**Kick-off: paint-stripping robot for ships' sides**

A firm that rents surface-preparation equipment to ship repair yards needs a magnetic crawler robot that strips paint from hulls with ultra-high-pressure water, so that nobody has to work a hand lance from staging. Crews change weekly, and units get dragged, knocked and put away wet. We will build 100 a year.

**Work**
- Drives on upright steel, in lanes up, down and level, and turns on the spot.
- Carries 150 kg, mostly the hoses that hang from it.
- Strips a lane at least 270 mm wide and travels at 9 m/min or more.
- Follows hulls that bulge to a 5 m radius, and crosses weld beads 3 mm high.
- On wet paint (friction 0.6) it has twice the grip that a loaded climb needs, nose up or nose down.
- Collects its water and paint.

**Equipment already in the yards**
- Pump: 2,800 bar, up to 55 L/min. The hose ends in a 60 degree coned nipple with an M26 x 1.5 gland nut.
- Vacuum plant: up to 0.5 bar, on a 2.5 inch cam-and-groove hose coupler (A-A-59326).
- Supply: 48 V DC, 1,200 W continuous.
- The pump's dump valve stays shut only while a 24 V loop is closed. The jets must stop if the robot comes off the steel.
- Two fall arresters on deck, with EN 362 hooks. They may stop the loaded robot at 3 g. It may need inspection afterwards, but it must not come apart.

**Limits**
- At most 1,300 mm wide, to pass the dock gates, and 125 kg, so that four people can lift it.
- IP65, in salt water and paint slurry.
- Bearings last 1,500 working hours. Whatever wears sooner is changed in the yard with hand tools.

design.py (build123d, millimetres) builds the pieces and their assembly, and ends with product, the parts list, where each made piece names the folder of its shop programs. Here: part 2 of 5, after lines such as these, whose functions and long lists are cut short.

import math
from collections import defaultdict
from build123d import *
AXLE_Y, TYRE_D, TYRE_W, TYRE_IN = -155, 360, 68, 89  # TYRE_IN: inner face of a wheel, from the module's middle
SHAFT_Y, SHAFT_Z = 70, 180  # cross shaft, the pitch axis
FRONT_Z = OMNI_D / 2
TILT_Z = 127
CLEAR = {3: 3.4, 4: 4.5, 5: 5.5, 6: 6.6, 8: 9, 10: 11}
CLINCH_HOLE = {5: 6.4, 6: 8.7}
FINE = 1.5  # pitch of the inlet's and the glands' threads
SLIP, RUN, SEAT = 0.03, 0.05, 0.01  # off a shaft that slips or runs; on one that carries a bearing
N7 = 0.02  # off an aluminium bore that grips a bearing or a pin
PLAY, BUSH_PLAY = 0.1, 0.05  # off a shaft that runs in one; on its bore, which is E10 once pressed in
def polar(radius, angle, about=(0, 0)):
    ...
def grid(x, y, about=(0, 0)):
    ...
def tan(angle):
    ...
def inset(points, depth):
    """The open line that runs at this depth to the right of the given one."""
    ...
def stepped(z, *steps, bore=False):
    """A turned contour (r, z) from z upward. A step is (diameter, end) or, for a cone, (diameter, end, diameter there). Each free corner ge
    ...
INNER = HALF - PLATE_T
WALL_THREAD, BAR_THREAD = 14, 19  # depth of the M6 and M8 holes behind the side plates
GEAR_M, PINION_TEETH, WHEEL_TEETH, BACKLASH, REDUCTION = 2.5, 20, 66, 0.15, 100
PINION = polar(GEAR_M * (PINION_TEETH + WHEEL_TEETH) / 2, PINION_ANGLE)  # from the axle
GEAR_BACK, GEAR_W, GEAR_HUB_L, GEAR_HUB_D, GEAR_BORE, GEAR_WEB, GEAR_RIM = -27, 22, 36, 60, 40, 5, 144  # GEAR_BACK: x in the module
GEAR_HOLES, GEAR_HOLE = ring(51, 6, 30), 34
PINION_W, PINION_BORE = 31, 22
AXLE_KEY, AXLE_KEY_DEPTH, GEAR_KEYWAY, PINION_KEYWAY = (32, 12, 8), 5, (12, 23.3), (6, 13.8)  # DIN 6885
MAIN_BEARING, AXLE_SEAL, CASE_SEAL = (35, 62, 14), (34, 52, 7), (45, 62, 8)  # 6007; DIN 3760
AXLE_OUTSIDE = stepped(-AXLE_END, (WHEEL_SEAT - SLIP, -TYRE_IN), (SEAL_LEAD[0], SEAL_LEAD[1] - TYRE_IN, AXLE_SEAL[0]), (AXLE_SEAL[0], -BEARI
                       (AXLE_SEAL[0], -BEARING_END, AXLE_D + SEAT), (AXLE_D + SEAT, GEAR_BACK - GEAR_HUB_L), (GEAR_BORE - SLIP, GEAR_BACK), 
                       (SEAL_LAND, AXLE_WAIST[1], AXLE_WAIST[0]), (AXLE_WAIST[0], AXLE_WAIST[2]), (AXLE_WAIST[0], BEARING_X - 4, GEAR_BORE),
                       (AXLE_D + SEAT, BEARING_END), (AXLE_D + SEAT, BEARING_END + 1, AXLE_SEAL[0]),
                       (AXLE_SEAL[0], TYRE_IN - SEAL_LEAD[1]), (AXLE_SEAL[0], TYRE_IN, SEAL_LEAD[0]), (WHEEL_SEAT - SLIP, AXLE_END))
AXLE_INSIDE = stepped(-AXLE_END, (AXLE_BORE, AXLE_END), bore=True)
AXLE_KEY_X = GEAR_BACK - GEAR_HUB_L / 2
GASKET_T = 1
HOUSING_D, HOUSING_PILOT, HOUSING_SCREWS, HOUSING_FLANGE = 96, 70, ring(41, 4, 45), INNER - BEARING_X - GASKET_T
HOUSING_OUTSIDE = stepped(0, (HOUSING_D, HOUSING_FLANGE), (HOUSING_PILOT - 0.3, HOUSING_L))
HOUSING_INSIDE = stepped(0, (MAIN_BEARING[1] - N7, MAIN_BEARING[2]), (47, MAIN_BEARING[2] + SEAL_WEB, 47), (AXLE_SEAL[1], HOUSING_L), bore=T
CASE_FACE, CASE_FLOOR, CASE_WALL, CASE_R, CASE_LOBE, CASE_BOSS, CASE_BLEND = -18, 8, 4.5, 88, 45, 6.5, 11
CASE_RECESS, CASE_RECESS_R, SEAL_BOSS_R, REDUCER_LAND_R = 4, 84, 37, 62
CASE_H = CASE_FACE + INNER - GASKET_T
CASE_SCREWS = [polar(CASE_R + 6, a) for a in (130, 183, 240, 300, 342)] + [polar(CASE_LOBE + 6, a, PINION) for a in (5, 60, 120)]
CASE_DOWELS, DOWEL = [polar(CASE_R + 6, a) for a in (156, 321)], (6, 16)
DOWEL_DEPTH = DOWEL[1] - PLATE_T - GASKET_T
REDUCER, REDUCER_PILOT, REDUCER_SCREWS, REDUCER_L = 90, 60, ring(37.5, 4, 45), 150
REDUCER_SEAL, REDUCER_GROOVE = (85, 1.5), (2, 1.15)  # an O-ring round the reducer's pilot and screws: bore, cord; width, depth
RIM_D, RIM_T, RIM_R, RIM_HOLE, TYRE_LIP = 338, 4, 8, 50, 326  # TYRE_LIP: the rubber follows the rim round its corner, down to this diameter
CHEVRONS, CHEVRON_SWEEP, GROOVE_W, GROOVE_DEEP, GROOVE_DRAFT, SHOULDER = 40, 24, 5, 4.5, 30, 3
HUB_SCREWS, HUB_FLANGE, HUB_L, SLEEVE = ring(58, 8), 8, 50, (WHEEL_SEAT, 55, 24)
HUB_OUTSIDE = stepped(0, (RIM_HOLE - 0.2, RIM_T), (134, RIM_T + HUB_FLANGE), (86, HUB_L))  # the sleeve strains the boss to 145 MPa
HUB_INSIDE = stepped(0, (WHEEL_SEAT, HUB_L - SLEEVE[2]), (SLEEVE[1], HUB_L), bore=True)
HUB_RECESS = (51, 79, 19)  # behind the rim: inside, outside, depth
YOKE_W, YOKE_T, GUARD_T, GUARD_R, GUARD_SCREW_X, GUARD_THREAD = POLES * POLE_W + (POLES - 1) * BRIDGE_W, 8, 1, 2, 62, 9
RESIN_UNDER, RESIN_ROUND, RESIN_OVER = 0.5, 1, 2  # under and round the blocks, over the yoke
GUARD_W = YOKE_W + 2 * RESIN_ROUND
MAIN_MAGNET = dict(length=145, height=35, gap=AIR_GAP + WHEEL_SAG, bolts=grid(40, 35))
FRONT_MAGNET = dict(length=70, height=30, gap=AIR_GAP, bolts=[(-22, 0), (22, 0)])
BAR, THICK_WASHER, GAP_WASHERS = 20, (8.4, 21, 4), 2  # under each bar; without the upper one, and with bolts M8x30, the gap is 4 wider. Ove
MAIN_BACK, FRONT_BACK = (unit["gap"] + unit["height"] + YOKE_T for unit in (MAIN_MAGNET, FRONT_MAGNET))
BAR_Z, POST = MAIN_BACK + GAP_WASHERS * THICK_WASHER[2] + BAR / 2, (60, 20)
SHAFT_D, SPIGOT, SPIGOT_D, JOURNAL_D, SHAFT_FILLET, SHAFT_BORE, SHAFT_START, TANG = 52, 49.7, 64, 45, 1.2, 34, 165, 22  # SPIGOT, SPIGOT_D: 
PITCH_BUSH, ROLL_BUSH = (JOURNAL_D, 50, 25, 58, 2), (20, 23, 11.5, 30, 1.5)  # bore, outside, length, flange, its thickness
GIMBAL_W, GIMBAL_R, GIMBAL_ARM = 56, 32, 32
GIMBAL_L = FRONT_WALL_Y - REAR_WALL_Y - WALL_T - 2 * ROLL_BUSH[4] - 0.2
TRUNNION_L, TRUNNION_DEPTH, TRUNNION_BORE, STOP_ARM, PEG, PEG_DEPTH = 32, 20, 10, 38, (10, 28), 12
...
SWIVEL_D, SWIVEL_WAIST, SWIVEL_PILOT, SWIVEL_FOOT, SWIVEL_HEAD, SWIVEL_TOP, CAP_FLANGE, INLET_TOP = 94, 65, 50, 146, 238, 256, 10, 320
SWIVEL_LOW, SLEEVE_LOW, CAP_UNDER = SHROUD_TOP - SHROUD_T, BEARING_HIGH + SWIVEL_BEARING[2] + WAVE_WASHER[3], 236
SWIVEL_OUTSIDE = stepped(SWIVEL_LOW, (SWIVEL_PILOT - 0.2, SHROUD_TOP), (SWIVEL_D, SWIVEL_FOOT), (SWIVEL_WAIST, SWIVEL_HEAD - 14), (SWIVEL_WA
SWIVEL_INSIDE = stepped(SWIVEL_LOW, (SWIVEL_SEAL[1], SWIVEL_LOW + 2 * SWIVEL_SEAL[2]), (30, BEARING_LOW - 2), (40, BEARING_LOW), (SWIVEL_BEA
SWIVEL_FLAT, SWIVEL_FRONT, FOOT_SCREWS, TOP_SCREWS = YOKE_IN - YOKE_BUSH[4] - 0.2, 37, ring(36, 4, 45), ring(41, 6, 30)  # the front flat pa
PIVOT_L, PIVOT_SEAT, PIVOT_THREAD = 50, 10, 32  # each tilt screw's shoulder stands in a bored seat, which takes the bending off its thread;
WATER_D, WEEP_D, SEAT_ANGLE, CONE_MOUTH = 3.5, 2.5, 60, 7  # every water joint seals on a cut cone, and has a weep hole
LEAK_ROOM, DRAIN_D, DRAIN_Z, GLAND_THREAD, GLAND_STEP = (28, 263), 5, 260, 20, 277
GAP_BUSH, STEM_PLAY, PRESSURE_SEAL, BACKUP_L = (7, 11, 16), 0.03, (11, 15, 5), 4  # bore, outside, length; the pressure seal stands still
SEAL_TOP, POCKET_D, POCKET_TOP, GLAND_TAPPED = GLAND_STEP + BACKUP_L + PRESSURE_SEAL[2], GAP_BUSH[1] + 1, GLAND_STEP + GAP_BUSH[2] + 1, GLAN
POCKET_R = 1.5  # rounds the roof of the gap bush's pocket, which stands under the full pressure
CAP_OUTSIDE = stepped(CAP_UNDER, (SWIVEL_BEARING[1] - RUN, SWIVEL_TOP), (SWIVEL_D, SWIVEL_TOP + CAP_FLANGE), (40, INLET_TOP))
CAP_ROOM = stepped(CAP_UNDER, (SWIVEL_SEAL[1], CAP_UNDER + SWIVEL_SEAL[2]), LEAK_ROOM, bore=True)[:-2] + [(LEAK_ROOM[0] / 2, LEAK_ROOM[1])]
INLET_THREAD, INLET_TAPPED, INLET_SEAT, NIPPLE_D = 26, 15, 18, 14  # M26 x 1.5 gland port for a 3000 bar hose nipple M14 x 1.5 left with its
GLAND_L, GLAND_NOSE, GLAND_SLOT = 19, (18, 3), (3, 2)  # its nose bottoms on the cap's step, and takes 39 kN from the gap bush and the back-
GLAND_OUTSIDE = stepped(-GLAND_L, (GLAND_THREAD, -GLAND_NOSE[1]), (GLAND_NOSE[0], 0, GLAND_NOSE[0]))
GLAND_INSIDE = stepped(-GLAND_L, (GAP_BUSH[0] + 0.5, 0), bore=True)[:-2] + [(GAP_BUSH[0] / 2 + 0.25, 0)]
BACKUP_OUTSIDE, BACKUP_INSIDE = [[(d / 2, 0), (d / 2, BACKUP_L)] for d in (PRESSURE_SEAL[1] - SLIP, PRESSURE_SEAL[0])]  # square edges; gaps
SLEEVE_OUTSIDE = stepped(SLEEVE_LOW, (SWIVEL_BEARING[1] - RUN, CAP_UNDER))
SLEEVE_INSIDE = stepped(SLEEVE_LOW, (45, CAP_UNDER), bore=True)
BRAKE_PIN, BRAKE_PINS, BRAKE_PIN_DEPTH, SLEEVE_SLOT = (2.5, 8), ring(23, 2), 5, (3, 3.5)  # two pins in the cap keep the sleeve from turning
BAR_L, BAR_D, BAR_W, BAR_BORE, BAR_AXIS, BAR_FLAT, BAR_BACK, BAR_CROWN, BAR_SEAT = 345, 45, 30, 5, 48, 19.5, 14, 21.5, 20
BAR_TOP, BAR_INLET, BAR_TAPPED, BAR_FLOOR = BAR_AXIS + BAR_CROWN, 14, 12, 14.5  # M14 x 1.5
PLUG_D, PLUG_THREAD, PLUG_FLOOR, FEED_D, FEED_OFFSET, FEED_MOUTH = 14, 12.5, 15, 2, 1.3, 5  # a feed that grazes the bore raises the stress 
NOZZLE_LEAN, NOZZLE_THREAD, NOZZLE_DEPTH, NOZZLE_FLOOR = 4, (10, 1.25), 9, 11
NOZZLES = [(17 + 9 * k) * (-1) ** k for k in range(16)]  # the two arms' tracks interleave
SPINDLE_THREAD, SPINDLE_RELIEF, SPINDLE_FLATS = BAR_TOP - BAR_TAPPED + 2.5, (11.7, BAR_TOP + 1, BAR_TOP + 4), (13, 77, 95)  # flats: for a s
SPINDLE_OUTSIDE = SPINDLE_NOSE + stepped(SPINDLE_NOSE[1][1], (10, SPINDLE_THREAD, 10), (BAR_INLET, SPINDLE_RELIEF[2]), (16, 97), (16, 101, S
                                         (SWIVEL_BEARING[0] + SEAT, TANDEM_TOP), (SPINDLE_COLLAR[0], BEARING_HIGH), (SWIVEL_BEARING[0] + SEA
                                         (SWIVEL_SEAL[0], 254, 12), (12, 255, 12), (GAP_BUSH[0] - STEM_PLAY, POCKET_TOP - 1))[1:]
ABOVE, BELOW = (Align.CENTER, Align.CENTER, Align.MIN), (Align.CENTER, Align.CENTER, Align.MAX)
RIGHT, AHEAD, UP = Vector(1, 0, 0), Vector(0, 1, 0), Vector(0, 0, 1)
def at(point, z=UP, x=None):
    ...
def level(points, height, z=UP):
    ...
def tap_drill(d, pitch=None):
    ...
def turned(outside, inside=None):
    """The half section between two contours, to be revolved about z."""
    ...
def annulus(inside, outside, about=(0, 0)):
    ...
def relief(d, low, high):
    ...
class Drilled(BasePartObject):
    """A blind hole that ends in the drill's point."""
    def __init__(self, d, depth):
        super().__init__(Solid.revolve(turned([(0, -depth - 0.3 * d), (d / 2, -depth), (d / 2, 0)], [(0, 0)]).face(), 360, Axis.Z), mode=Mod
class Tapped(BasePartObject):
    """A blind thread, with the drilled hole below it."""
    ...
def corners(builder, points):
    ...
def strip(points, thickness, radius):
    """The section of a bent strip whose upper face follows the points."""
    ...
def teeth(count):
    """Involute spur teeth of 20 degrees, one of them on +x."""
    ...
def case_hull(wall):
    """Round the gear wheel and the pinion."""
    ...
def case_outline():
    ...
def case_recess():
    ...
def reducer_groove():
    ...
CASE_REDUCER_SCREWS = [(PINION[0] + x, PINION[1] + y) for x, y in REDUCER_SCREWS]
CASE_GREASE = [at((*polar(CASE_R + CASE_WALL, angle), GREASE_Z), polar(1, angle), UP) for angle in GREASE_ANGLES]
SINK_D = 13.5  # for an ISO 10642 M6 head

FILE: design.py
def make_gear_case():
    """Open toward the side plate at z = 0; the reducer's face is on top."""
    with BuildPart() as case:
        extrude(case_outline(), CASE_H, dir=UP)
        extrude(case_hull(0), CASE_H - CASE_FLOOR, dir=UP, mode=Mode.SUBTRACT)
        for sketch, depth in ((case_recess(), CASE_RECESS), (reducer_groove(), REDUCER_GROOVE[1])):
            extrude(Pos(0, 0, CASE_H) * sketch, depth, dir=-UP, mode=Mode.SUBTRACT)
        Hole(CASE_SEAL[1] / 2)
        with Locations(PINION):
            Hole(REDUCER_PILOT / 2)
        with Locations(*level(CASE_REDUCER_SCREWS, CASE_H - CASE_FLOOR, -UP)):
            Cylinder(CLEAR[6] / 2, CASE_FLOOR, align=BELOW, mode=Mode.SUBTRACT)
            Cone(0, SINK_D / 2, SINK_D / 2, align=BELOW, mode=Mode.SUBTRACT)
        with Locations(*level(CASE_SCREWS, 0, -UP)):
            Tapped(6, WALL_THREAD)
        with Locations(*level(CASE_DOWELS, 0, -UP)):
            Drilled(DOWEL[0] + SLIP, DOWEL_DEPTH + 1)
        with Locations(*CASE_GREASE):
            Hole(6 / 2, CASE_WALL + 1)  # M6
    return case.part


def case_gasket_flat():
    with BuildSketch() as flat:
        add(case_outline())
        add(case_hull(0), mode=Mode.SUBTRACT)
        with Locations(*CASE_SCREWS, *CASE_DOWELS):
            Circle(CLEAR[6] / 2, mode=Mode.SUBTRACT)
    return flat.sketch


def make_case_gasket():
    with BuildPart() as gasket:
        extrude(case_gasket_flat(), GASKET_T, dir=UP)
    return gasket.part


def housing_gasket_flat():
    with BuildSketch() as flat:
        add(annulus(HOUSING_PILOT, HOUSING_D))
        with Locations(*HOUSING_SCREWS):
            Circle(CLEAR[6] / 2, mode=Mode.SUBTRACT)
    return flat.sketch


def make_housing_gasket():
    with BuildPart() as gasket:
        extrude(housing_gasket_flat(), GASKET_T)
    return gasket.part


def make_bearing_housing():
    with BuildPart() as housing:
        revolve(turned(HOUSING_OUTSIDE, HOUSING_INSIDE), Axis.Z)
        with Locations(*HOUSING_SCREWS):
            Hole(6 / 2)  # M6
    return housing.part


def key_seat():
    with BuildSketch() as seat:
        SlotOverall(*AXLE_KEY[:2])
    return seat.sketch


KEY_SEAT = Plane(origin=(GEAR_BORE / 2 - AXLE_KEY_DEPTH, 0, AXLE_KEY_X), x_dir=UP, z_dir=RIGHT)


def make_axle():
    with BuildPart() as axle:
        revolve(turned(AXLE_OUTSIDE, AXLE_INSIDE), Axis.Z)
        extrude(KEY_SEAT * key_seat(), 2 * AXLE_KEY_DEPTH, mode=Mode.SUBTRACT)
    return axle.part


GEAR_TIP, PINION_TIP = GEAR_M * (WHEEL_TEETH + 2), GEAR_M * (PINION_TEETH + 2)
GEAR_OUTSIDE = stepped(-GEAR_HUB_L, (GEAR_HUB_D, -GEAR_W), (GEAR_TIP, 0, GEAR_TIP))
GEAR_INSIDE = stepped(-GEAR_HUB_L, (GEAR_BORE, 0), bore=True)
PINION_OUTSIDE = stepped(-PINION_W, (PINION_TIP, 0, PINION_TIP))
PINION_INSIDE = stepped(-PINION_W, (PINION_BORE, 0), bore=True)


def gear_recess():
    return annulus(GEAR_HUB_D + 2, GEAR_RIM)


def make_gear_wheel():
    with BuildPart() as web:
        revolve(turned(GEAR_OUTSIDE, GEAR_INSIDE), Axis.Z)
        Cylinder(GEAR_RIM / 2 + 2, GEAR_HUB_L, align=BELOW, mode=Mode.INTERSECT)
        extrude(Pos(0, 0, -GEAR_WEB) * gear_recess(), -GEAR_W, mode=Mode.SUBTRACT)
        with Locations(*GEAR_HOLES):
            Hole(GEAR_HOLE / 2)
        Box(GEAR_KEYWAY[1], GEAR_KEYWAY[0], GEAR_HUB_L, align=(Align.MIN, Align.CENTER, Align.MAX), mode=Mode.SUBTRACT)
    with BuildPart() as gear:
        extrude(teeth(WHEEL_TEETH).make_holes([Wire.make_circle(GEAR_RIM / 2 + 1)]), GEAR_W, dir=-UP)
        add(web.part)
    return gear.part


def make_pinion():
    with BuildPart() as pinion:
        extrude(teeth(PINION_TEETH), PINION_W, dir=-UP)
        revolve(turned(PINION_INSIDE), Axis.Z, mode=Mode.SUBTRACT)
        Box(PINION_KEYWAY[1], PINION_KEYWAY[0], PINION_W, align=(Align.MIN, Align.CENTER, Align.MAX), mode=Mode.SUBTRACT)
    return pinion.part


# ================================================================ main wheel
def make_wheel_rim():
    with BuildPart() as rim:
        revolve(Plane.XZ * strip([(RIM_D / 2, TYRE_W), (RIM_D / 2, 0), (RIM_HOLE / 2, 0)], RIM_T, RIM_R), Axis.Z)
        with Locations(*HUB_SCREWS):
            Hole(CLEAR[6] / 2)
    return rim.part


def make_wheel_hub():
    with BuildPart() as hub:
        revolve(turned(HUB_OUTSIDE, HUB_INSIDE), Axis.Z)
        extrude(annulus(*HUB_RECESS[:2]), RIM_T + HUB_RECESS[2], mode=Mode.SUBTRACT)
        with Locations(*HUB_SCREWS):
            Hole(6 / 2)  # M6
    return hub.part


def chevron(height):
    """A tread groove's outline at this height over its floor; its point leads when the wheel rolls forward."""
    width, out = GROOVE_W / 2 + height * tan(GROOVE_DRAFT) * 1.2, TYRE_W / 2 + 1
    point, tail = -CHEVRON_SWEEP / 2, CHEVRON_SWEEP / 2
    with BuildSketch(Plane.YZ.offset(TYRE_D / 2 - GROOVE_DEEP + height)) as outline:
        Polygon((point + width, 0), (tail + width, out), (tail - width, out), (point - width, 0), (tail - width, -out), (tail + width, -out), align=None)
    return outline.sketch


def make_tyre():
    """Vulcanised onto its rim, on which it bears over its whole width. This one is for a wheel that opens to the right."""
    with BuildPart() as groove:
        loft([chevron(0), chevron(GROOVE_DEEP + 1)], ruled=True)
    with BuildPart() as seat:
        Cylinder(RIM_D / 2, TYRE_W)
        fillet(seat.edges().sort_by(Axis.Z)[0], RIM_R + RIM_T)
        Cylinder(TYRE_LIP / 2, TYRE_W)
    with BuildPart() as tyre:
        Cylinder(TYRE_D / 2, TYRE_W)
        chamfer(tyre.edges().filter_by(GeomType.CIRCLE), SHOULDER)
        add(seat.part, mode=Mode.SUBTRACT)
        with PolarLocations(0, CHEVRONS):
            add(groove.part, mode=Mode.SUBTRACT)
    return tyre.part


def make_left_tyre():
    with BuildPart() as tyre:
        add(make_tyre())
        mirror(about=Plane.XY, mode=Mode.REPLACE)
    return tyre.part


# ================================================================ magnet units: blocks and yoke are potted in a welded can
def yoke_length(unit):
    return unit["length"] + 2 * RESIN_ROUND


def magnet_yoke_flat(unit):
    with BuildSketch() as flat:
        RectangleRounded(YOKE_W, yoke_length(unit), 2)
    return flat.sketch


def guard_screws(unit, under=0):
    """under: the height of the yoke's underside."""
    return [at((x, y, under + YOKE_T / 2), AHEAD * math.copysign(1, y)) for x, y in grid(GUARD_SCREW_X, yoke_length(unit) / 2)]


def magnet_yoke(unit):
    with BuildPart() as yoke:
        extrude(magnet_yoke_flat(unit), YOKE_T)
        with Locations(*unit["bolts"]):
            Hole(8 / 2)  # M8
        with Locations(*guard_screws(unit)):
            Tapped(4, GUARD_THREAD)
    return yoke.part


def make_main_yoke():
    return magnet_yoke(MAIN_MAGNET)


def make_front_yoke():
    return magnet_yoke(FRONT_MAGNET)


def guard_line(unit):
    """The can's inside, as (y, height over the hull)."""
    y, floor, brim = yoke_length(unit) / 2, unit["gap"] - RESIN_UNDER, unit["gap"] + unit["height"] + YOKE_T + RESIN_OVER
    return [(-y, brim), (-y, floor), (y, floor), (y, brim)]


def guard_holes(unit):
    return guard_screws(unit, unit["gap"] + unit["height"])


def magnet_guard(unit):
    with BuildPart() as guard:
        extrude(Plane.YZ * strip(guard_line(unit), GUARD_T, GUARD_R), GUARD_W / 2, both=True)
        with Locations(*guard_holes(unit)):
            Cylinder(CLEAR[4] / 2, 4 * GUARD_T, mode=Mode.SUBTRACT)
    return guard.part


def make_main_guard():
    return magnet_guard(MAIN_MAGNET)


def make_front_guard():
    return magnet_guard(FRONT_MAGNET)


def can_section(unit, wall):
    with BuildSketch() as section:
        Polygon(*inset(guard_line(unit), wall), align=None)
        fillet(section.vertices().group_by(Axis.Y)[0], GUARD_R + wall)
    return section.sketch


def guard_end(unit):
    with BuildPart() as end:
        extrude(can_section(unit, GUARD_T), GUARD_T)
    return end.part


def make_main_guard_end():
    return guard_end(MAIN_MAGNET)


def make_front_guard_end():
    return guard_end(FRONT_MAGNET)


def make_potting(unit):
    """Poured under vacuum to the can's brim, round the washers or the post that stand on the yoke."""
    with BuildPart() as resin:
        extrude(Plane.YZ * can_section(unit, 0), GUARD_W / 2, both=True)
        with Locations((0, 0, unit["gap"])):
            add(make_magnet(YOKE_W, unit), mode=Mode.SUBTRACT)
        extrude(Pos(0, 0, unit["gap"] + unit["height"]) * magnet_yoke_flat(unit), YOKE_T, mode=Mode.SUBTRACT)
        with BuildSketch(Plane.XY.offset(unit["gap"] + unit["height"] + YOKE_T)):
            if unit is FRONT_MAGNET:
                Rectangle(*POST)
            else:
                with Locations(*unit["bolts"]):
                    Circle(THICK_WASHER[1] / 2)
        extrude(amount=RESIN_OVER, mode=Mode.SUBTRACT)
    return resin.part


BAR_ENDS = [at(RIGHT * side * INNER, RIGHT * side) for side in (-1, 1)]
BAR_HOLES = [(x, 0) for x in sorted({x for x, y in MAIN_MAGNET["bolts"]})]


def make_magnet_bar():
    with BuildPart() as bar:
        Box(2 * INNER, BAR, BAR)
        with Locations(*BAR_HOLES):
            Hole(CLEAR[8] / 2)
        with Locations(*BAR_ENDS):
            Tapped(8, BAR_THREAD)
    return bar.part


POST_H = FRONT_Z - ROCKER_H / 2 - FRONT_BACK


def make_magnet_post():
    """The front yoke is clamped to the rocker through it."""
    with BuildPart() as post:
        Box(*POST, POST_H)
        with Locations(*FRONT_MAGNET["bolts"]):
            Hole(CLEAR[8] / 2)
    return post.part


# ================================================================ gimbal and cross shaft
GIMBAL_ENDS = [at(RIGHT * side * GIMBAL_L / 2, RIGHT * side) for side in (-1, 1)]
SPIGOT_FLATS = [at(way * SPIGOT / 2, UP, way) for way in (RIGHT, AHEAD, -RIGHT, -AHEAD)]
SHAFT_HOLES = [at((0, side * SPIGOT / 2, x - SHAFT_START), AHEAD * side) for side in (-1, 1) for x in SHAFT_BOLTS]
SHAFT_SIDE_HOLES = [at((across, up, x - SHAFT_START), RIGHT * across) for across, up in grid(SPIGOT / 2, SHAFT_BOLT_ROW) for x in SHAFT_BOLTS]
SHAFT_EYE, SHAFT_SIDE_THREAD = at((-SPIGOT / 2, 0, SLING_X - SHAFT_START), -RIGHT), 13


def gimbal_flat():
    with BuildSketch() as flat:
        Circle(GIMBAL_R)
        Rectangle(GIMBAL_L, GIMBAL_ARM)
        fillet([v for v in flat.vertices() if 0 < abs(v.X) < GIMBAL_R], 12)
    return flat.sketch


def make_gimbal():
    with BuildPart() as gimbal:
        extrude(gimbal_flat(), GIMBAL_W / 2, both=True)
        Hole(PITCH_BUSH[1] / 2)
        with Locations(*GIMBAL_ENDS):
            Drilled(ROLL_BUSH[0], TRUNNION_DEPTH + 0.5)
        with Locations(*level(PEGS, GIMBAL_W / 2)):
            Drilled(PEG[0] + SLIP, PEG_DEPTH + 1)
    return gimbal.part


def make_trunnion():
    with BuildPart() as trunnion:
        revolve(turned(TRUNNION_OUTSIDE, TRUNNION_INSIDE), Axis.Z)
    return trunnion.part


def pitch_lever_flat():
    with BuildSketch() as flat:
        Circle(LEVER_R)
        SlotCenterToCenter(2 * STOP_ARM, 2 * LEVER_END)
        fillet([v for v in flat.vertices() if 0 < abs(v.X) < LEVER_R - 1], 10)
    return flat.sketch


def tang_hole():
    with BuildSketch() as hole:
        RectangleRounded(JOURNAL_D + TANG_PLAY, TANG + TANG_PLAY, TANG_CORNER)
    return hole.sketch


def make_pitch_lever():
    """Its two buffers keep the frame midway between the modules, against the head's springs; the lips behind them are the pitch stops."""
    with BuildPart() as lever:
        extrude(pitch_lever_flat(), LEVER_T)
        extrude(tang_hole(), LEVER_T, mode=Mode.SUBTRACT)
        with Locations(*level(PEGS, LEVER_T)):
            CounterBoreHole(LEVER_HOLE / 2, BUFFER[1] / 2, BUFFER[2])
    return lever.part


def make_cross_shaft():
    with BuildPart() as shaft:
        revolve(turned(SHAFT_OUTSIDE), Axis.Z)
        fillet([shaft.edges().filter_by(GeomType.CIRCLE).filter_by_position(Axis.Z, z - 0.01, z + 0.01).sort_by(SortBy.RADIUS)[0] for z in (SPIGOT_L, JOURNAL_START)], SHAFT_FILLET)
        with Locations(*SPIGOT_FLATS):
            Box(SPIGOT, SPIGOT, SPIGOT_L, align=(Align.MIN, Align.CENTER, Align.MIN), mode=Mode.SUBTRACT)
        with Locations(*SHAFT_SIDE_HOLES):
            Tapped(8, SHAFT_SIDE_THREAD)
        Cylinder(SHAFT_BORE / 2, SHAFT_BORE_DEPTH, align=ABOVE, mode=Mode.SUBTRACT)
        with Locations((0, 0, SHAFT_L)):
            Tapped(8, END_THREAD)
        with Locations(*[(0, side * (TANG + JOURNAL_D) / 2, TANG_START) for side in (-1, 1)]):
            Box(2 * JOURNAL_D, JOURNAL_D, LEVER_T, align=ABOVE, mode=Mode.SUBTRACT)
        for d, places in ((8, SHAFT_HOLES), (10, [SHAFT_EYE])):  # M8, M10
            with Locations(*places):
                Hole(d / 2, SPIGOT_D / 4)
    return shaft.part


# ================================================================ front wheel set
ROCKER_ENDS = [at(RIGHT * side * ROCKER_HALF, RIGHT * side, AHEAD) for side in (-1, 1)]
STUB_PINS = [at((side * (ROCKER_HALF - STUB_PIN_AT), ROCKER_ARM / 2, 0), AHEAD, UP) for side in (-1, 1)]
STUB_PIN_HOLE = at((STUB_SEAT / 2, 0, -STUB_PIN_AT), RIGHT)


def rocker_flat():
    with BuildSketch() as flat:
        Rectangle(2 * ROCKER_HALF, ROCKER_ARM)
        Rectangle(ROCKER_ARM, ROCKER_L)
        fillet(corners(flat, grid(ROCKER_ARM / 2, ROCKER_ARM / 2)), ROCKER_BLEND + 1)
    return flat.sketch


def make_rocker():
    with BuildPart() as rocker:
        extrude(rocker_flat(), ROCKER_H / 2, both=True)
        with Locations(at((0, 0, 0), AHEAD)):
            Hole(ROCKER_BUSH[1] / 2)
        with Locations(*ROCKER_ENDS):
            Drilled(STUB_SEAT, STUB_DEPTH + 2)
        with Locations(*STUB_PINS):
            Hole((STUB_PIN[0] - N7) / 2)
        with Locations(*FRONT_MAGNET["bolts"]):
            Hole(CLEAR[8] / 2)
    return rocker.part


def make_rocker_pin():
    with BuildPart() as pin:
        revolve(turned(PIN_OUTSIDE), Axis.Z)
    return pin.part


def make_stub_axle():
    with BuildPart() as stub:
        revolve(turned(STUB_OUTSIDE), Axis.Z)
        with Locations(at(UP * -STUB_DEPTH, -UP)):
            Drilled(*STUB_BORE)
        with Locations(STUB_PIN_HOLE):
            Hole(CLEAR[STUB_PIN[0]] / 2)
    return stub.part


def spacer_contours(bore, outside, length):
    return stepped(0, (outside, length)), stepped(0, (bore, length), bore=True)


def make_omni_spacer():
    with BuildPart() as spacer:  # between the inner rings
        revolve(turned(*spacer_contours(*OMNI_SPACER)), Axis.Z)
    return spacer.part


def make_omni_hub():
    with BuildPart() as hub:
        revolve(turned(OMNI_OUTSIDE, OMNI_INSIDE), Axis.Z)
        with Locations(*OMNI_SCREWS):
            Hole(5 / 2)  # M5
    return hub.part


def finger_ring(bore):
    with BuildSketch() as flat:
        Circle(SPIDER_R)
        with PolarLocations(SPIDER_FLOOR + ROLLER_D, ROLLERS, ROLLER_PHASE):
            RectangleRounded(2 * ROLLER_D, ROLLER_L + 1, 5.5, mode=Mode.SUBTRACT)
        Circle(bore / 2, mode=Mode.SUBTRACT)
    return flat.sketch


def spider_blank(bore):
    with BuildSketch() as flat:
        add(finger_ring(bore))
        with Locations(*SPIDER_HOLES):
            Circle(SPIDER_HOLE / 2, mode=Mode.SUBTRACT)
    return flat.sketch


def spider_flat(bore):
    with BuildSketch() as flat:
        add(spider_blank(bore))
        with Locations(*OMNI_SCREWS):
            Circle(CLEAR[5] / 2, mode=Mode.SUBTRACT)
    return flat.sketch


def pin_slot():
    with BuildSketch() as slot:
        with PolarLocations(ROLLER_AT, 1, ROLLER_PHASE):
            RectangleRounded(PIN_SLOT[1], PIN_SLOT[0], 2.1)
    return slot.sketch


def make_omni_spider():
    with BuildPart() as spider:
        extrude(spider_flat(OMNI_HUB_D), SPIDER_T)
        for k in range(ROLLERS):
            extrude(Pos(0, 0, SPIDER_T) * Rot(0, 0, k * 360 / ROLLERS) * pin_slot(), -PIN_SLOT[1], mode=Mode.SUBTRACT)
        with Locations(*FINGER_SCREWS):
            Hole(5 / 2)  # M5
    return spider.part


def retainer_flat():
    with BuildSketch() as flat:
        add(finger_ring(RETAINER_BORE))
        with Locations(*FINGER_SCREWS):
            Circle(CLEAR[5] / 2, mode=Mode.SUBTRACT)
    return flat.sketch


def make_pin_retainer():
    """It closes the pins' slots, and takes the rollers' side load."""
    with BuildPart() as retainer:
        extrude(retainer_flat(), RETAINER_T)
    return retainer.part

def make_roller():
    with BuildPart() as roller:  # polyurethane of 60 Shore D: 1400 N press it with 21 MPa
        with BuildSketch(Plane.XZ):
            with BuildLine():
                tread = ThreePointArc((ROLLER_END_R, -ROLLER_L / 2), (ROLLER_D / 2, 0), (ROLLER_END_R, ROLLER_L / 2))
                Polyline(tread @ 1, (ROLLER_BORE / 2, ROLLER_L / 2), (ROLLER_BORE / 2, -ROLLER_L / 2), tread @ 0)
            make_face()
        revolve(axis=Axis.Z)
    return roller.part


# ================================================================ centre frame
BEAM_SHAFT_HOLES = [(side * x, 0) for side in (-1, 1) for x in SHAFT_BOLTS]
BEAM_SIDE_HOLES = [at((x, y, z), AHEAD * y) for x, _ in BEAM_SHAFT_HOLES for y, z in grid(BEAM / 2, SHAFT_BOLT_ROW)]
BEAM_BRACKET_HOLES = level([(x, y - SHAFT_Y) for x, y in BRACKET_SCREWS], -BEAM / 2, -UP)
BEAM_BOX_HOLES = [at((x, -BEAM / 2, BOX_Z + z - SHAFT_Z), -AHEAD) for x, z in BOX_BOLTS]
BEAM_WHIP = at((WHIP_EYE[0], EYE_OFFSET, BEAM / 2), UP, RIGHT)
BEAM_SLINGS = [at((side * SLING_X, -BEAM / 2, 0), -AHEAD, UP) for side in (-1, 1)]
RODS = [(side * ROD_X, ROD_Y) for side in (-1, 1)]


def make_centre_beam():
    with BuildPart() as beam:
        with BuildSketch(Plane.YZ):
            Rectangle(BEAM, BEAM)
            Rectangle(BEAM - 2 * BEAM_WALL, BEAM - 2 * BEAM_WALL, mode=Mode.SUBTRACT)
        extrude(amount=BEAM_HALF, both=True)
        with Locations(*BEAM_SHAFT_HOLES):
            Hole(CLEAR[8] / 2)
        with Locations(*BEAM_BRACKET_HOLES, *BEAM_BOX_HOLES):
            CounterBoreHole(CLEAR[8] / 2, CRUSH_HOLE / 2, BEAM_WALL + 1)
        for d, places in ((8, [BEAM_WHIP, *BEAM_SIDE_HOLES]), (10, BEAM_SLINGS)):
            with Locations(*places):
                Hole(CLEAR[d] / 2, BEAM_WALL + 1)
    return beam.part


def make_crush_sleeve():
    """Carries a bolt's load across the beam's hollow."""
    with BuildPart() as sleeve:
        revolve(turned(*spacer_contours(*CRUSH_SLEEVE)), Axis.Z)
    return sleeve.part


def bracket_bosses():
    with BuildSketch() as bosses:
        with Locations(*RODS):
            Circle(BRACKET_BOSS)
    return bosses.sketch


def bracket_flat():
    with BuildSketch() as flat:
        with Locations((0, ROD_Y)):
            Rectangle(2 * (ROD_X + BRACKET_BOSS), BRACKET_FRONT - ROD_Y, align=(Align.CENTER, Align.MIN))
        fillet(flat.vertices().group_by(Axis.Y)[-1], 24)
        RectangleRounded(2 * (ROD_X - BRACKET_BOSS), 2 * BRACKET_NOTCH, 14, mode=Mode.SUBTRACT)
        add(bracket_bosses())
    return flat.sketch


def make_guide_bracket():
    with BuildPart() as bracket:
        extrude(bracket_flat(), BRACKET_T)
        extrude(bracket_bosses(), BRACKET_H)
        with Locations(*RODS):
            Hole(GUIDE_D / 2)
        with Locations(*BRACKET_SCREWS):
            Hole(CLEAR[8] / 2)
    return bracket.part


def make_spring_guide():
    """A tube that shuts the spring in, and carries a rod's bush at its lower end."""
    with BuildPart() as guide:
        revolve(turned(GUIDE_OUTSIDE, GUIDE_SEAT), Axis.Z)
        with Locations((0, 0, GUIDE_TOP)):
            for d, depth in ((GUIDE_THREAD[0], GUIDE_TAPPED), (tap_drill(GUIDE_THREAD[0], FINE), GUIDE_CORE), (GUIDE_BORE, GUIDE_DEEP)):  # M36 x 1.5
                Cylinder(d / 2, depth, align=BELOW, mode=Mode.SUBTRACT)
    return guide.part


GUIDE_CAP_SIDES = [at(RIGHT * side * GUIDE_CAP_FLATS / 2 + UP, UP, RIGHT * side) for side in (-1, 1)]


def make_guide_cap():
    with BuildPart() as cap:
        revolve(turned(GUIDE_CAP_OUTSIDE, GUIDE_CAP_INSIDE), Axis.Z)
        revolve(relief(*GUIDE_CAP_RELIEF), Axis.Z, mode=Mode.SUBTRACT)
        with Locations(*GUIDE_CAP_SIDES):
            Box(GUIDE_D, GUIDE_D, GUIDE_CAP_HEAD, align=(Align.MIN, Align.CENTER, Align.MIN), mode=Mode.SUBTRACT)
    return cap.part


def make_guide_rod():
    with BuildPart() as rod:
        revolve(turned(ROD_OUTSIDE), Axis.Z)
        revolve(relief(*ROD_RELIEF), Axis.Z, mode=Mode.SUBTRACT)
        with Locations(*[(0, side * ROD_FLATS[0], ROD_FLATS[1]) for side in (-1, 1)]):
            Box(2 * ROD_FLATS[0], ROD_FLATS[0], ROD_FLATS[2], align=ABOVE, mode=Mode.SUBTRACT)
    return rod.part


def make_float_spring():
    with BuildPart() as spring:
        Cylinder(SPRING_D / 2, SPRING_L, align=ABOVE)
        Hole(SPRING_D / 2 - SPRING_WIRE)
    return spring.part


def yoke_sides():
    with BuildSketch() as sides:
        with GridLocations(2 * YOKE_IN + YOKE_SIDE, 0, 2, 1):
            Rectangle(YOKE_SIDE, 2 * YOKE_TOE)
    return sides.sketch


def yoke_flat():
    with BuildSketch() as flat:
        Circle(YOKE_BOW[1])
        Circle(YOKE_BOW[0], mode=Mode.SUBTRACT)
        split(bisect_by=Plane.XZ)
        add(yoke_sides())
        fillet([v for v in flat.vertices() if any(abs(math.hypot(v.X, v.Y) - r) < 0.01 for r in YOKE_BOW) and v.Y < -1 and abs(v.X) > 1], 8)
    return flat.sketch


def make_head_yoke():
    with BuildPart() as yoke:
        extrude(Pos(0, 0, YOKE_TOP) * yoke_flat(), -YOKE_BOW_H)
        extrude(Pos(0, 0, YOKE_TOP) * yoke_sides(), YOKE_LOW - YOKE_TOP)
        with Locations(*level(RODS, YOKE_TOP)):
            CounterBoreHole(10 / 2, ROD_D / 2, YOKE_TOP - ROD_FOOT)  # M10, under a bored seat that places the rod
        with Locations(at((0, 0, TILT_Z), RIGHT)):
            Hole(YOKE_BUSH[1] / 2)
    return yoke.part


def make_cable_clamp():
    """A slit collar: one screw draws it onto the shaft and onto both cables."""
    with BuildPart() as clamp:
        with BuildSketch() as flat:
            Circle(CLAMP_R)
            Rectangle(*CLAMP_LOBE, align=(Align.MIN, Align.CENTER))
            fillet([v for v in flat.vertices() if v.X > 0], 3)
            Circle(SHAFT_D / 2, mode=Mode.SUBTRACT)
            for x, d in CLAMP_CABLES:
                with Locations((x, 0)):
                    Circle(d / 2 + 0.2, mode=Mode.SUBTRACT)
            Rectangle(CLAMP_LOBE[0], CLAMP_SLIT, align=(Align.MIN, Align.CENTER), mode=Mode.SUBTRACT)
        extrude(amount=CLAMP_W / 2, both=True)
        with Locations(at((CLAMP_SCREW, 0, 0), AHEAD)):
            Hole(CLEAR[5] / 2)
    return clamp.part


# ================================================================ control box
BOX_GLANDS = [at((side * BOX[0] / 2, y, GLAND_Z), RIGHT * side) for side, y in GLANDS]
BOX_REAR = [at((x, -BOX[1] / 2, z), -AHEAD) for x, z in BOX_BOLTS]
BOX_EYE = at((0, BOX[1] / 2 + TOW_BOSS[1], TOW_EYE_Z), AHEAD)


def lid_outline():
    with BuildSketch() as outline:
        RectangleRounded(*LID, LID_R)
    return outline.sketch


def box_body():
    with BuildSketch() as body:
        RectangleRounded(*BOX[:2], BOX_R)
        with Locations((0, BOX[1] / 2)):
            Rectangle(*TOW_BOSS, align=(Align.CENTER, Align.MIN))
        fillet(corners(body, grid(TOW_BOSS[0] / 2, 0, (0, BOX[1] / 2))), 12)
    return body.sketch


def box_mouth():
    with BuildSketch() as mouth:
        RectangleRounded(BOX[0] - 2 * BOX_WALL, BOX[1] - 2 * BOX_WALL, 11)
    return mouth.sketch


def box_room():
    """Ribs in the rear corners take the beam's bolts, one in front the eye."""
    with BuildSketch() as room:
        Rectangle(BOX[0] - 2 * BOX_WALL, BOX[1] - 2 * BOX_WALL)
        with Locations(*grid(BOX[0] / 2, 0, (0, -BOX[1] / 2))[:2]):
            RectangleRounded(2 * BOX_RIB[0], 2 * BOX_RIB[1], 4, mode=Mode.SUBTRACT)
        with Locations((0, BOX[1] / 2)):
            RectangleRounded(28, 28, 4, mode=Mode.SUBTRACT)
        offset(amount=-11)
        offset(amount=11)  # the cutter's corners
    return room.sketch


def seal_groove():
    with BuildSketch() as groove:
        for way, mode in ((1, Mode.ADD), (-1, Mode.SUBTRACT)):
            RectangleRounded(*[size + way * SEAL_GROOVE[0] for size in LID_SEAL], LID_SEAL_R + way * SEAL_GROOVE[0] / 2, mode=mode)
    return groove.sketch


def floor_pocket(x, y, length, width):
    with BuildSketch() as pocket:
        with Locations((x, y)):
            RectangleRounded(length, width, 11)
    return pocket.sketch


def make_control_box():
    with BuildPart() as box:
        extrude(box_body(), BOX[2])
        extrude(Pos(0, 0, BOX[2]) * lid_outline(), -BOX_FLANGE)
        extrude(Pos(0, 0, BOX_FLOOR) * box_room(), BOX[2], dir=UP, mode=Mode.SUBTRACT)
        extrude(Pos(0, 0, BOX_RIB_TOP) * box_mouth(), BOX[2], mode=Mode.SUBTRACT)
        extrude(Pos(0, 0, BOX[2]) * seal_groove(), -SEAL_GROOVE[1], mode=Mode.SUBTRACT)
        for pocket in FLOOR_POCKETS:
            extrude(floor_pocket(*pocket), FLOOR_POCKET_DEEP, mode=Mode.SUBTRACT)
        with Locations(*level(LID_SCREWS, BOX[2])):
            Tapped(5, LID_THREAD)
        for d, points in FLOOR_HOLES.items():
            with Locations(*level(points, BOX_FLOOR)):
                Tapped(d, FLOOR_THREAD[d])
        with Locations(*BOX_GLANDS):
            Hole(20 / 2, BOX_WALL + 1)  # M20 x 1.5
        with Locations(*BOX_REAR):
            Tapped(8, BOX_THREAD)
        with Locations(BOX_EYE):
            Tapped(10, TOW_THREAD)
    return box.part


def box_lid_flat():
    with BuildSketch() as flat:
        add(lid_outline())
        with Locations(*LID_SCREWS):
            Circle(CLEAR[5] / 2, mode=Mode.SUBTRACT)
    return flat.sketch


def make_box_lid():
    with BuildPart() as lid:
        extrude(box_lid_flat(), LID_T)
    return lid.part


def make_controller_board():
    with BuildPart() as board:
        Box(*BOARD, align=ABOVE)
        with Locations(*BOARD_HOLES):
            Hole(3.2 / 2)
    return board.part


# ================================================================ cleaning head
SHROUD_LINE = [(SWIVEL_PILOT / 2, SHROUD_TOP), (SHROUD_R, SHROUD_TOP), (SHROUD_R, RIM_TOP), (SHROUD_RIM, RIM_TOP)]
COLLAR_LINE = [(COLLAR_HOLE / 2, COLLAR_LOW + COLLAR_T), (COLLAR_R - COLLAR_T, COLLAR_LOW + COLLAR_T), (COLLAR_R - COLLAR_T, RIM_TOP - SHROUD_T), (COLLAR_RIM, RIM_TOP - SHROUD_T)]
STEEL_SEAT = Rot(0, 0, 45) * Pos(0, RIM_BOLT_R, COLLAR_UNDER)  # in front on the left, between two rim bolts
STEEL_AT, STEEL_SCREWS = tuple(STEEL_SEAT.position)[:2], [tuple((STEEL_SEAT * Pos(x, 0)).position)[:2] for x in SWITCH_SCREW_X]
SHROUD_HOLES = [(FOOT_SCREWS, CLEAR[8]), (RIB_SCREWS + STAND_SCREWS + STEEL_SCREWS, CLEAR[6]), (PAN_SCREWS, CLINCH_HOLE[6]), ([SWITCH_AT, STEEL_AT], CLEAR[10])]
SHROUD_PORTS = [(PORTS, PORT_D + 0.4), ([VALVE_AT], VALVE_THREAD + 0.4)]


def make_shroud():
    with BuildPart() as shroud:
        revolve(Plane.XZ * strip(SHROUD_LINE, SHROUD_T, SHROUD_BEND), Axis.Z)
        for points, d in ((RIM_BOLTS + CLEVIS_BOLTS, CLEAR[8]), *SHROUD_PORTS, *SHROUD_HOLES):
            with Locations(*points):
                Hole(d / 2, 2 * SHROUD_TOP)
    return shroud.part


RIB_HOLES = [at((side * y, SHROUD_TOP - SHROUD_T, RIB_T / 2), AHEAD) for side in (-1, 1) for y in RIB_SCREW_Y]


def shroud_rib_flat():
    """Its y is the height over the hull."""
    with BuildSketch() as flat:
        Polygon(*RIB_HALF, *[(-x, y) for x, y in RIB_HALF[::-1]], align=None)
    return flat.sketch


def make_shroud_rib():
    with BuildPart() as rib:
        extrude(shroud_rib_flat(), RIB_T)
        with Locations(*RIB_HOLES):
            Tapped(6, WALL_THREAD)
    return rib.part


def make_shroud_collar():
    """It guards the spray bar, carries the brush, and leaves the castors outside, clear of the slurry."""
    with BuildPart() as collar:
        revolve(Plane.XZ * strip(COLLAR_LINE, COLLAR_T, COLLAR_BEND), Axis.Z)
        for points, d in ((RIM_BOLTS + CLEVIS_BOLTS, CLEAR[8]), (STEEL_SCREWS, CLEAR[6]), ([STEEL_AT], CLEAR[10])):
            with Locations(*points):
                Hole(d / 2, 2 * SHROUD_TOP)
    return collar.part


def make_switch_block():
    """Holds the steel switch, whose cable leaves upward through the rim, set in sealant."""
    with BuildPart() as block:
        Box(*SWITCH_BLOCK, align=BELOW)
        Hole(STEEL_SWITCH[0] / 2)  # M18 x 1
        with Locations(*[(x, 0) for x in SWITCH_SCREW_X]):
            Tapped(6, WALL_THREAD)
    return block.part


def clevis_ears():
    with BuildSketch() as ears:
        with PolarLocations(CLEVIS_EAR_Y, 2, 90 + BOGIE_SKEW):
            RectangleRounded(*CLEVIS_EAR[::-1], 2)
    return ears.sketch


def clevis_flat():
    with BuildSketch() as flat:
        SlotCenterToCenter(2 * CLEVIS_BOLT_X, 2 * CLEVIS_END)
        RectangleRounded(CLEVIS_EAR[0], 2 * CLEVIS_HALF, 2, rotation=BOGIE_SKEW)
        fillet([v for v in flat.vertices() if abs(abs(v.Y) - CLEVIS_END) < 0.01 and abs(v.X) < CLEVIS_EAR[0]], 7.5)
    return flat.sketch


CLEVIS_PIN = Rot(0, 0, BOGIE_SKEW) * at((0, CLEVIS_HALF, BOGIE_Z), AHEAD)
CLEVIS_SCREW = Rot(0, 0, BOGIE_SKEW) * at((0, CLEVIS_EAR_Y, CLEVIS_LOW), -UP)  # through the pin, in the outer ear
CLEVIS_HOLES = [(side * CLEVIS_BOLT_X, 0) for side in (-1, 1)]


def make_bogie_clevis():
    with BuildPart() as clevis:
        extrude(Pos(0, 0, COLLAR_UNDER) * clevis_flat(), -CLEVIS_T)
        extrude(Pos(0, 0, COLLAR_UNDER) * clevis_ears(), CLEVIS_LOW - COLLAR_UNDER)
        with Locations(CLEVIS_PIN):
            Hole(BOGIE_BUSH[0] / 2)
        with Locations(CLEVIS_SCREW):
            Tapped(5, CLEVIS_THREAD)
            Hole(CLEAR[5] / 2, BOGIE_Z - CLEVIS_LOW)
        with Locations(*level(CLEVIS_HOLES, COLLAR_UNDER)):
            Hole(8 / 2)  # M8
    return clevis.part


BOGIE_PIN_HOLE = at((BOGIE_BUSH[0] / 2, 0, CLEVIS_EAR_Y), RIGHT)


def make_bogie_pin():
    with BuildPart() as pin:
        revolve(turned(BOGIE_PIN_OUTSIDE), Axis.Z)
        with Locations(BOGIE_PIN_HOLE):
            Hole(CLEAR[5] / 2)
    return pin.part


BOGIE_STEMS = [at((side * CASTOR_X, CASTOR_H, 0), -AHEAD) for side in (-1, 1)]


def bogie_flat():
    """Its y is the height over the hull."""
    with BuildSketch() as flat:
        Polygon(*BOGIE_HALF, *[(-x, y) for x, y in BOGIE_HALF[::-1]], align=None)
        fillet([v for v in flat.vertices() if abs(v.X) < BOGIE_END], 9)
    return flat.sketch


def make_bogie():
    with BuildPart() as bogie:
        extrude(bogie_flat(), BOGIE_W / 2, both=True)
        with Locations((0, BOGIE_Z)):
            Cylinder(BOGIE_HUB[0] / 2, BOGIE_HUB[1])
            Hole(BOGIE_BUSH[1] / 2)
        with Locations(*BOGIE_STEMS):
            Hole(12 / 2)  # M12
    return bogie.part


PORT_L = PORT_TOP - SHROUD_TOP + SHROUD_T


def make_suction_port():
    with BuildPart() as port:
        Cylinder(PORT_D / 2, PORT_L, align=ABOVE)
        Hole(PORT_D / 2 - PORT_WALL)
    return port.part


BRANCHES = [Vector(*polar(1, 90 + side * WYE_ANGLE)) for side in (1, -1)]
WYE_FOOT_HOLES = level(WYE_FEET, WYE_FOOT_Z - WYE_Z, -UP)


def wye_outside(foot_stock=0):
    branch = turned(stepped(0, (2 * WYE_R - 3, WYE_SHOULDER, HOSE_D), (PORT_D, WYE_BRANCH)))
    branch = branch.face().fillet_2d(WYE_FILLET, [v for v in branch.vertices() if math.dist((v.X, v.Z), (PORT_D / 2, WYE_SHOULDER)) < 0.01])
    with BuildPart() as wye:
        with BuildSketch(Plane.XY):
            with BuildLine():
                dome = CenterArc((0, 0), WYE_R, 0, 90)
                Polyline(dome @ 0, (WYE_R, 1 - WYE_END), (WYE_R - 1, -WYE_END), (0, -WYE_END), dome @ 1)
            make_face()
        revolve(axis=Axis.Y)
        with Locations(*[at((0, 0, 0), way, UP) for way in BRANCHES]):
            add(Solid.revolve(branch.face(), 360, Axis.Z))
        fillet(wye.edges(Select.NEW), WYE_FILLET)
        with Locations(*WYE_FOOT_HOLES):
            with Locations((0, 0, foot_stock)):
                Cylinder(WYE_FOOT_D / 2, 25 + foot_stock, align=BELOW)
        fillet(wye.edges(Select.NEW), WYE_FILLET)
    return wye.part


def wye_rooms(past=1):
    """The outlet's passage and the two branches'."""
    with BuildPart() as outlet:
        with BuildSketch(Plane.XY):
            with BuildLine():
                dome = CenterArc((0, 0), WYE_BORE / 2, 0, 90)
                Polyline(dome @ 0, (WYE_BORE / 2, -WYE_END - past), (0, -WYE_END - past), dome @ 1)
            make_face()
        revolve(axis=Axis.Y)
    branch = Solid.revolve(turned([(WYE_BORE / 2 - 1.5, 0), (BRANCH_BORE / 2, WYE_SHOULDER), (BRANCH_BORE / 2, WYE_BRANCH + past)]).face(), 360, Axis.Z)
    return [outlet.part, *[at((0, 0, 0), way, UP) * branch for way in BRANCHES]]


def make_y_piece():
    with BuildPart() as wye:
        add(wye_outside())
        for room in wye_rooms():
            add(room, mode=Mode.SUBTRACT)
        with Locations(*WYE_FOOT_HOLES):
            Tapped(8, WYE_THREAD)
    return wye.part


STAND_HOLES = [*[((x, WYE_Y + y, WYE_FOOT_Z), CLEAR[8]) for x, y in WYE_FEET], *[((x, y, RIM_TOP + STAND_T), CLEAR[8]) for x, y in CLEVIS_BOLTS[:2]],
               *[((x, y, SHROUD_TOP + STAND_T), CLINCH_HOLE[6]) for x, y in STAND_SCREWS]]


def make_y_stand():
    """A bridge from the shroud's rim to its pan, which takes the pull of the suction hose in any direction."""
    with BuildPart() as stand:
        extrude(Plane.YZ * strip(STAND, STAND_T, STAND_R), STAND_W / 2, both=True)
        for point, d in STAND_HOLES:
            with Locations(point):
                Hole(d / 2, STAND_T + 1)
    return stand.part


# ================================================================ swivel and spray bar
PIVOTS = [at((side * SWIVEL_FLAT, 0, TILT_Z), RIGHT * side) for side in (-1, 1)]
FOOT_FLATS = [at(UP * SHROUD_TOP + way * distance, UP, way) for way, distance in ((RIGHT, SWIVEL_FLAT), (AHEAD, SWIVEL_FRONT), (-RIGHT, SWIVEL_FLAT))]


def make_swivel_housing():
    with BuildPart() as housing:
        revolve(turned(SWIVEL_OUTSIDE, SWIVEL_INSIDE), Axis.Z)
        with Locations(*FOOT_FLATS):
            Box(SWIVEL_D, SWIVEL_D, SWIVEL_FOOT - SHROUD_TOP, align=(Align.MIN, Align.CENTER, Align.MIN), mode=Mode.SUBTRACT)
        with Locations(*PIVOTS):
            CounterBoreHole(12 / 2, YOKE_BUSH[0] / 2, PIVOT_SEAT, PIVOT_THREAD)  # M12
        with Locations(*level(FOOT_SCREWS, SHROUD_TOP, -UP)):
            Tapped(8, WALL_THREAD + 1)
        with Locations(*level(TOP_SCREWS, SWIVEL_TOP)):
            Tapped(6, WALL_THREAD)
    return housing.part


def coned_port(d, pitch, tapped, floor, mouth):
    with BuildPart() as port:
        Cylinder(d / 2, tapped, align=BELOW)
        Cylinder(tap_drill(d, pitch) / 2, floor, align=BELOW)
        with Locations((0, 0, -floor)):
            Cone(0, mouth / 2, mouth / 2 / tan(SEAT_ANGLE / 2), align=BELOW)
    return port.part


CAP_DRAINS = [at((*polar(SWIVEL_D / 2, angle), DRAIN_Z), polar(1, angle), UP) for angle in range(0, 360, 60)]
CAP_WEEP, DRAIN_L, CAP_WEEP_L = at((0, -20, INLET_TOP - INLET_SEAT + WEEP_D / 2 + 0.2), -AHEAD), 36, 10


def make_swivel_cap():
    with BuildPart() as cap:  # its flange is set in sealant
        revolve(turned(CAP_OUTSIDE), Axis.Z)
        revolve(turned(CAP_ROOM), Axis.Z, mode=Mode.SUBTRACT)
        with Locations((0, 0, CAP_UNDER)):
            for d, top in ((GLAND_THREAD, GLAND_TAPPED), (tap_drill(GLAND_THREAD, FINE), GLAND_STEP), (PRESSURE_SEAL[1], SEAL_TOP), (POCKET_D, POCKET_TOP)):  # M20 x 1.5
                Cylinder(d / 2, top - CAP_UNDER, align=ABOVE, mode=Mode.SUBTRACT)
        fillet(cap.edges().filter_by_position(Axis.Z, POCKET_TOP - 0.1, POCKET_TOP + 0.1).filter_by(GeomType.CIRCLE), POCKET_R)
        with Locations(*level(BRAKE_PINS, CAP_UNDER, -UP)):
            Drilled(BRAKE_PIN[0] + SLIP, BRAKE_PIN_DEPTH + 0.5)
        with Locations((0, 0, INLET_TOP)):
            add(coned_port(INLET_THREAD, FINE, INLET_TAPPED, INLET_SEAT, CONE_MOUTH), mode=Mode.SUBTRACT)
        for points, d in (([(0, 0)], WATER_D), (TOP_SCREWS, CLEAR[6])):
            with Locations(*points):
                Hole(d / 2, INLET_TOP + 1)
        for places, d, depth in ((CAP_DRAINS, DRAIN_D, DRAIN_L), ([CAP_WEEP], WEEP_D, CAP_WEEP_L)):
            with Locations(*places):
                Hole(d / 2, depth)
    return cap.part


def make_seal_gland():
    with BuildPart() as gland:
        revolve(turned(GLAND_OUTSIDE, GLAND_INSIDE), Axis.Z)
        with Locations((0, 0, -GLAND_L)):
            Box(40, *GLAND_SLOT, align=ABOVE, mode=Mode.SUBTRACT)  # drives it in
    return gland.part


def make_backup_ring():
    with BuildPart() as backup:
        revolve(turned(BACKUP_OUTSIDE, BACKUP_INSIDE), Axis.Z)
    return backup.part


def make_brake_sleeve():
    with BuildPart() as sleeve:  # carries the eddy currents; bedded in heat paste, and held between wave washer and cap
        revolve(turned(SLEEVE_OUTSIDE, SLEEVE_INSIDE), Axis.Z)
        with Locations((0, 0, CAP_UNDER)):
            Box(SWIVEL_WAIST, *SLEEVE_SLOT, align=BELOW, mode=Mode.SUBTRACT)
    return sleeve.part


def make_swivel_spindle():
    with BuildPart() as spindle:
        revolve(turned(SPINDLE_OUTSIDE), Axis.Z)
        revolve(relief(*SPINDLE_RELIEF), Axis.Z, mode=Mode.SUBTRACT)
        with Locations(*[(0, side * SPINDLE_FLATS[0], SPINDLE_FLATS[1]) for side in (-1, 1)]):
            Box(2 * SPINDLE_FLATS[0], SPINDLE_FLATS[0], SPINDLE_FLATS[2] - SPINDLE_FLATS[1], align=ABOVE, mode=Mode.SUBTRACT)
        Hole(WATER_D / 2, INLET_TOP)
    return spindle.part


def nozzle_way(x):
    """The jets turn the bar the way that tightens it on the spindle."""
    return Vector(0, *polar(1, -math.copysign(NOZZLE_LEAN, x) - 90))


NOZZLE_SEATS = [at(RIGHT * x + nozzle_way(x) * BAR_FLAT, nozzle_way(x), RIGHT) * Pos(0, math.copysign(FEED_OFFSET, x)) for x in NOZZLES]
PLUG_SEATS = [at(RIGHT * side * BAR_L / 2, RIGHT * side) for side in (-1, 1)]
FLAT_START, BAR_WEEP_L = 6, 12
BAR_WEEPS = [*[seat * at((0, math.copysign(BAR_W / 2, x), WEEP_D / 2 + 0.2 - NOZZLE_FLOOR), AHEAD * math.copysign(1, x)) for seat, x in zip(NOZZLE_SEATS, NOZZLES)],
             *[at((side * (BAR_L / 2 - PLUG_FLOOR + WEEP_D / 2 + 0.2), BAR_W / 2, 0), AHEAD) for side in (-1, 1)], at((0, BAR_W / 2, BAR_CROWN - BAR_FLOOR + WEEP_D / 2 + 0.2), AHEAD)]


def make_spray_bar():
    with BuildPart() as bar:
        with BuildSketch(Plane.YZ):
            Circle(BAR_D / 2)
            Rectangle(BAR_W, 2 * BAR_D, mode=Mode.INTERSECT)
            Circle(BAR_BORE / 2, mode=Mode.SUBTRACT)
        extrude(amount=BAR_L / 2, both=True)
        with Locations(*[(side * (BAR_SEAT + BAR_L / 2), 0, BAR_BACK) for side in (-1, 1)]):
            Box(BAR_L, BAR_D, BAR_D, align=ABOVE, mode=Mode.SUBTRACT)
        with Locations(*[at(RIGHT * side * (FLAT_START + BAR_L / 2) + nozzle_way(side) * BAR_FLAT, nozzle_way(side), RIGHT) for side in (-1, 1)]):
            Box(BAR_L, BAR_D, BAR_D, align=ABOVE, mode=Mode.SUBTRACT)
        with Locations((0, 0, BAR_CROWN)):
            Box(2 * BAR_SEAT, BAR_D, BAR_D, align=ABOVE, mode=Mode.SUBTRACT)
            add(coned_port(BAR_INLET, FINE, BAR_TAPPED, BAR_FLOOR, CONE_MOUTH), mode=Mode.SUBTRACT)
            Cylinder(WATER_D / 2, BAR_CROWN, align=BELOW, mode=Mode.SUBTRACT)
        with Locations(*NOZZLE_SEATS):
            add(coned_port(*NOZZLE_THREAD, NOZZLE_DEPTH, NOZZLE_FLOOR, FEED_MOUTH), mode=Mode.SUBTRACT)
            Drilled(FEED_D, BAR_FLAT)
        with Locations(*PLUG_SEATS):
            add(coned_port(PLUG_D, FINE, PLUG_THREAD, PLUG_FLOOR, CONE_MOUTH), mode=Mode.SUBTRACT)
        with Locations(*BAR_WEEPS):
            Hole(WEEP_D / 2, BAR_WEEP_L)
    return bar.part


# ================================================================ standard parts
HEADS = {"ISO4762": {3: (5.5, 3, 2.5), 4: (7, 4, 3), 5: (8.5, 5, 4), 6: (10, 6, 5), 8: (13, 8, 6), 10: (16, 10, 8)},  # head diameter, height, key
         "ISO7380": {4: (7.6, 2.2, 2.5), 5: (9.5, 2.75, 3), 6: (10.5, 3.3, 4), 8: (14, 4.4, 5)}, "ISO10642": {6: (13.44, 0, 4)}, "ISO4017": {8: (13, 5.3, 0)}}
NUTS = {5: (8, 4.7, 6.2), 8: (13, 6.8, 9.2), 10: (16, 8.4, 11.4), 12: (18, 10.8, 14.4)}  # flats, height, height with the nylon ring
SHOULDER_SCREWS = {16: (12, 18, 24, 11)}  # ISO 7379: thread, its length, head, its height
HOOK_L, HOOK_T, HOOK_HOLE, HOOK_THROAT, HOOK_GATE, HOOK_RISE, WIRE_ANGLE = 160, 8, 28, 15, 60, 15, {-1: 31, 1: -46}  # WIRE_ANGLE: left of straight ahead
EYES = {8: (13, 20, 6, 36, 20), 10: (17, 25, 8, 45, 25)}  # thread length, collar, its height, ring outside, inside
SWIVEL_EYES = {10: (15, 25, 9, 45, 25), 12: (21, 30, 11, 54, 30)}  # likewise


def hexagon(flats, z=0):
    with BuildSketch(Plane.XY.offset(z)) as outline:
        RegularPolygon(flats / 2, 6, major_radius=False)
    return outline.sketch


def make_screw(standard, d, length):
    across, high, key = HEADS[standard][d]
    r, lead = d / 2, min(0.6, 0.12 * d)
    head = {"ISO4762": [(r, 0), (across / 2, 0), (across / 2, 0.9 * high), (across / 2 - 0.1 * high, high)],
            "ISO7380": [(r, 0), (across / 2, 0), (across / 2, 0.15 * high), (0.45 * across, 0.42 * high), (0.36 * across, 0.76 * high), (0.24 * across, high)],
            "ISO10642": [(r, r - across / 2), (across / 2, 0)]}.get(standard, [(r, 0)])
    with BuildPart() as screw:
        revolve(turned([(r - lead, -length), (r, lead - length), *head]), Axis.Z)
        if key:
            extrude(hexagon(key, high), -0.4 * d, mode=Mode.SUBTRACT)
        else:
            extrude(hexagon(across), high)
    return screw.part

def make_nut(d, nylon):
    flats, high, whole = NUTS[d]
    with BuildPart() as nut:
        extrude(hexagon(flats), high)
        if nylon:
            revolve(turned([(0.47 * flats, high), (0.4 * flats, whole)]), Axis.Z)
        Hole(d / 2)
    return nut.part


def make_ring(bore, outside, width, lead=0.0):
    """A washer, shim, plain bush or ring magnet."""
    with BuildPart() as part:
        Cylinder(outside / 2, width, align=ABOVE)
        Hole(bore / 2)
        if lead:
            chamfer(part.edges().filter_by(GeomType.CIRCLE), lead)
    return part.part


def make_dowel(d, length):
    with BuildPart() as pin:
        Cylinder(d / 2, length, align=ABOVE)
        chamfer(pin.edges().filter_by(GeomType.CIRCLE), 0.1 * d)
    return pin.part


def make_clinch_nut(d):
    across, high = {5: (8.7, 2), 6: (11, 4)}[d]
    with BuildPart() as nut:
        Cylinder(across / 2, high, align=ABOVE)
        Cylinder(CLINCH_HOLE[d] / 2, 0.9, align=BELOW)
        Hole(d / 2)
    return nut.part


def make_bearing_ring(bore, outside, width, outer):
    race, groove = bore / 2 + 0.16 * (outside - bore), 0.05 * (outside - bore)
    track = [(race, 0.3 * width), (race - groove, 0.42 * width), (race - groove, 0.58 * width), (race, 0.7 * width)]
    with BuildPart() as part:
        if outer:  # with balls and seals, which stand back from the faces
            lip = outside / 2 - 0.16 * (outside - bore)
            revolve(turned(stepped(0, (outside, width)), [(lip, 0), (lip, 0.3), (race, 0.3), *track, (race, width - 0.3), (lip, width - 0.3), (lip, width)]), Axis.Z)
        else:
            revolve(turned([(race, 0), *track, (race, width)], stepped(0, (bore, width), bore=True)), Axis.Z)
    return part.part


def make_shaft_seal(bore, outside, width):
    """Air side on z = 0."""
    r, h = bore / 2, (outside - bore) / 2
    shell = [(r + a * h, b * width) for a, b in ((0.93, 0), (1, 0.1), (1, 0.9), (0.93, 1), (0.76, 1), (0.72, 0.95), (0.72, 0.28))]
    lips = [(r + a * width, b * width) for a, b in ((0.3, 0.28), (0.36, 0.88), (0.23, 0.95), (0, 0.76), (0, 0.68), (0.2, 0.28), (0, 0.1), (0, 0.04), (0.22, 0))]
    with BuildPart() as seal:
        revolve(turned(shell, lips[::-1]), Axis.Z)
    return seal.part


def make_flanged_bush(bore, outside, length, collar, thick):
    r = (bore + BUSH_PLAY) / 2
    with BuildPart() as bush:
        revolve(turned([(outside / 2 - 0.4, thick - length), (outside / 2, thick - length + 0.8), (outside / 2, 0), (collar / 2, 0), (collar / 2, thick)],
                       [(r, thick - length), (r, thick / 2), (r + thick / 2, thick)]), Axis.Z)
    return bush.part


def make_parallel_key():
    with BuildPart() as key:
        extrude(key_seat(), AXLE_KEY[2])
        chamfer(key.edges().group_by(Axis.Z)[0] + key.edges().group_by(Axis.Z)[-1], 0.5)
    return key.part


def make_eye_bolt(d):
    length, collar, high, outer, inner = EYES[d]
    with BuildPart() as eye:
        revolve(turned([(d / 2 - 1, -length), (d / 2, 1 - length), (d / 2, 0), (collar / 2, 0), (collar / 2, 0.45 * high), (0.14 * collar, high)]), Axis.Z)
        with Locations(at((0, 0, outer / 2), AHEAD)):
            Torus((outer + inner) / 4, (outer - inner) / 4)
    return eye.part
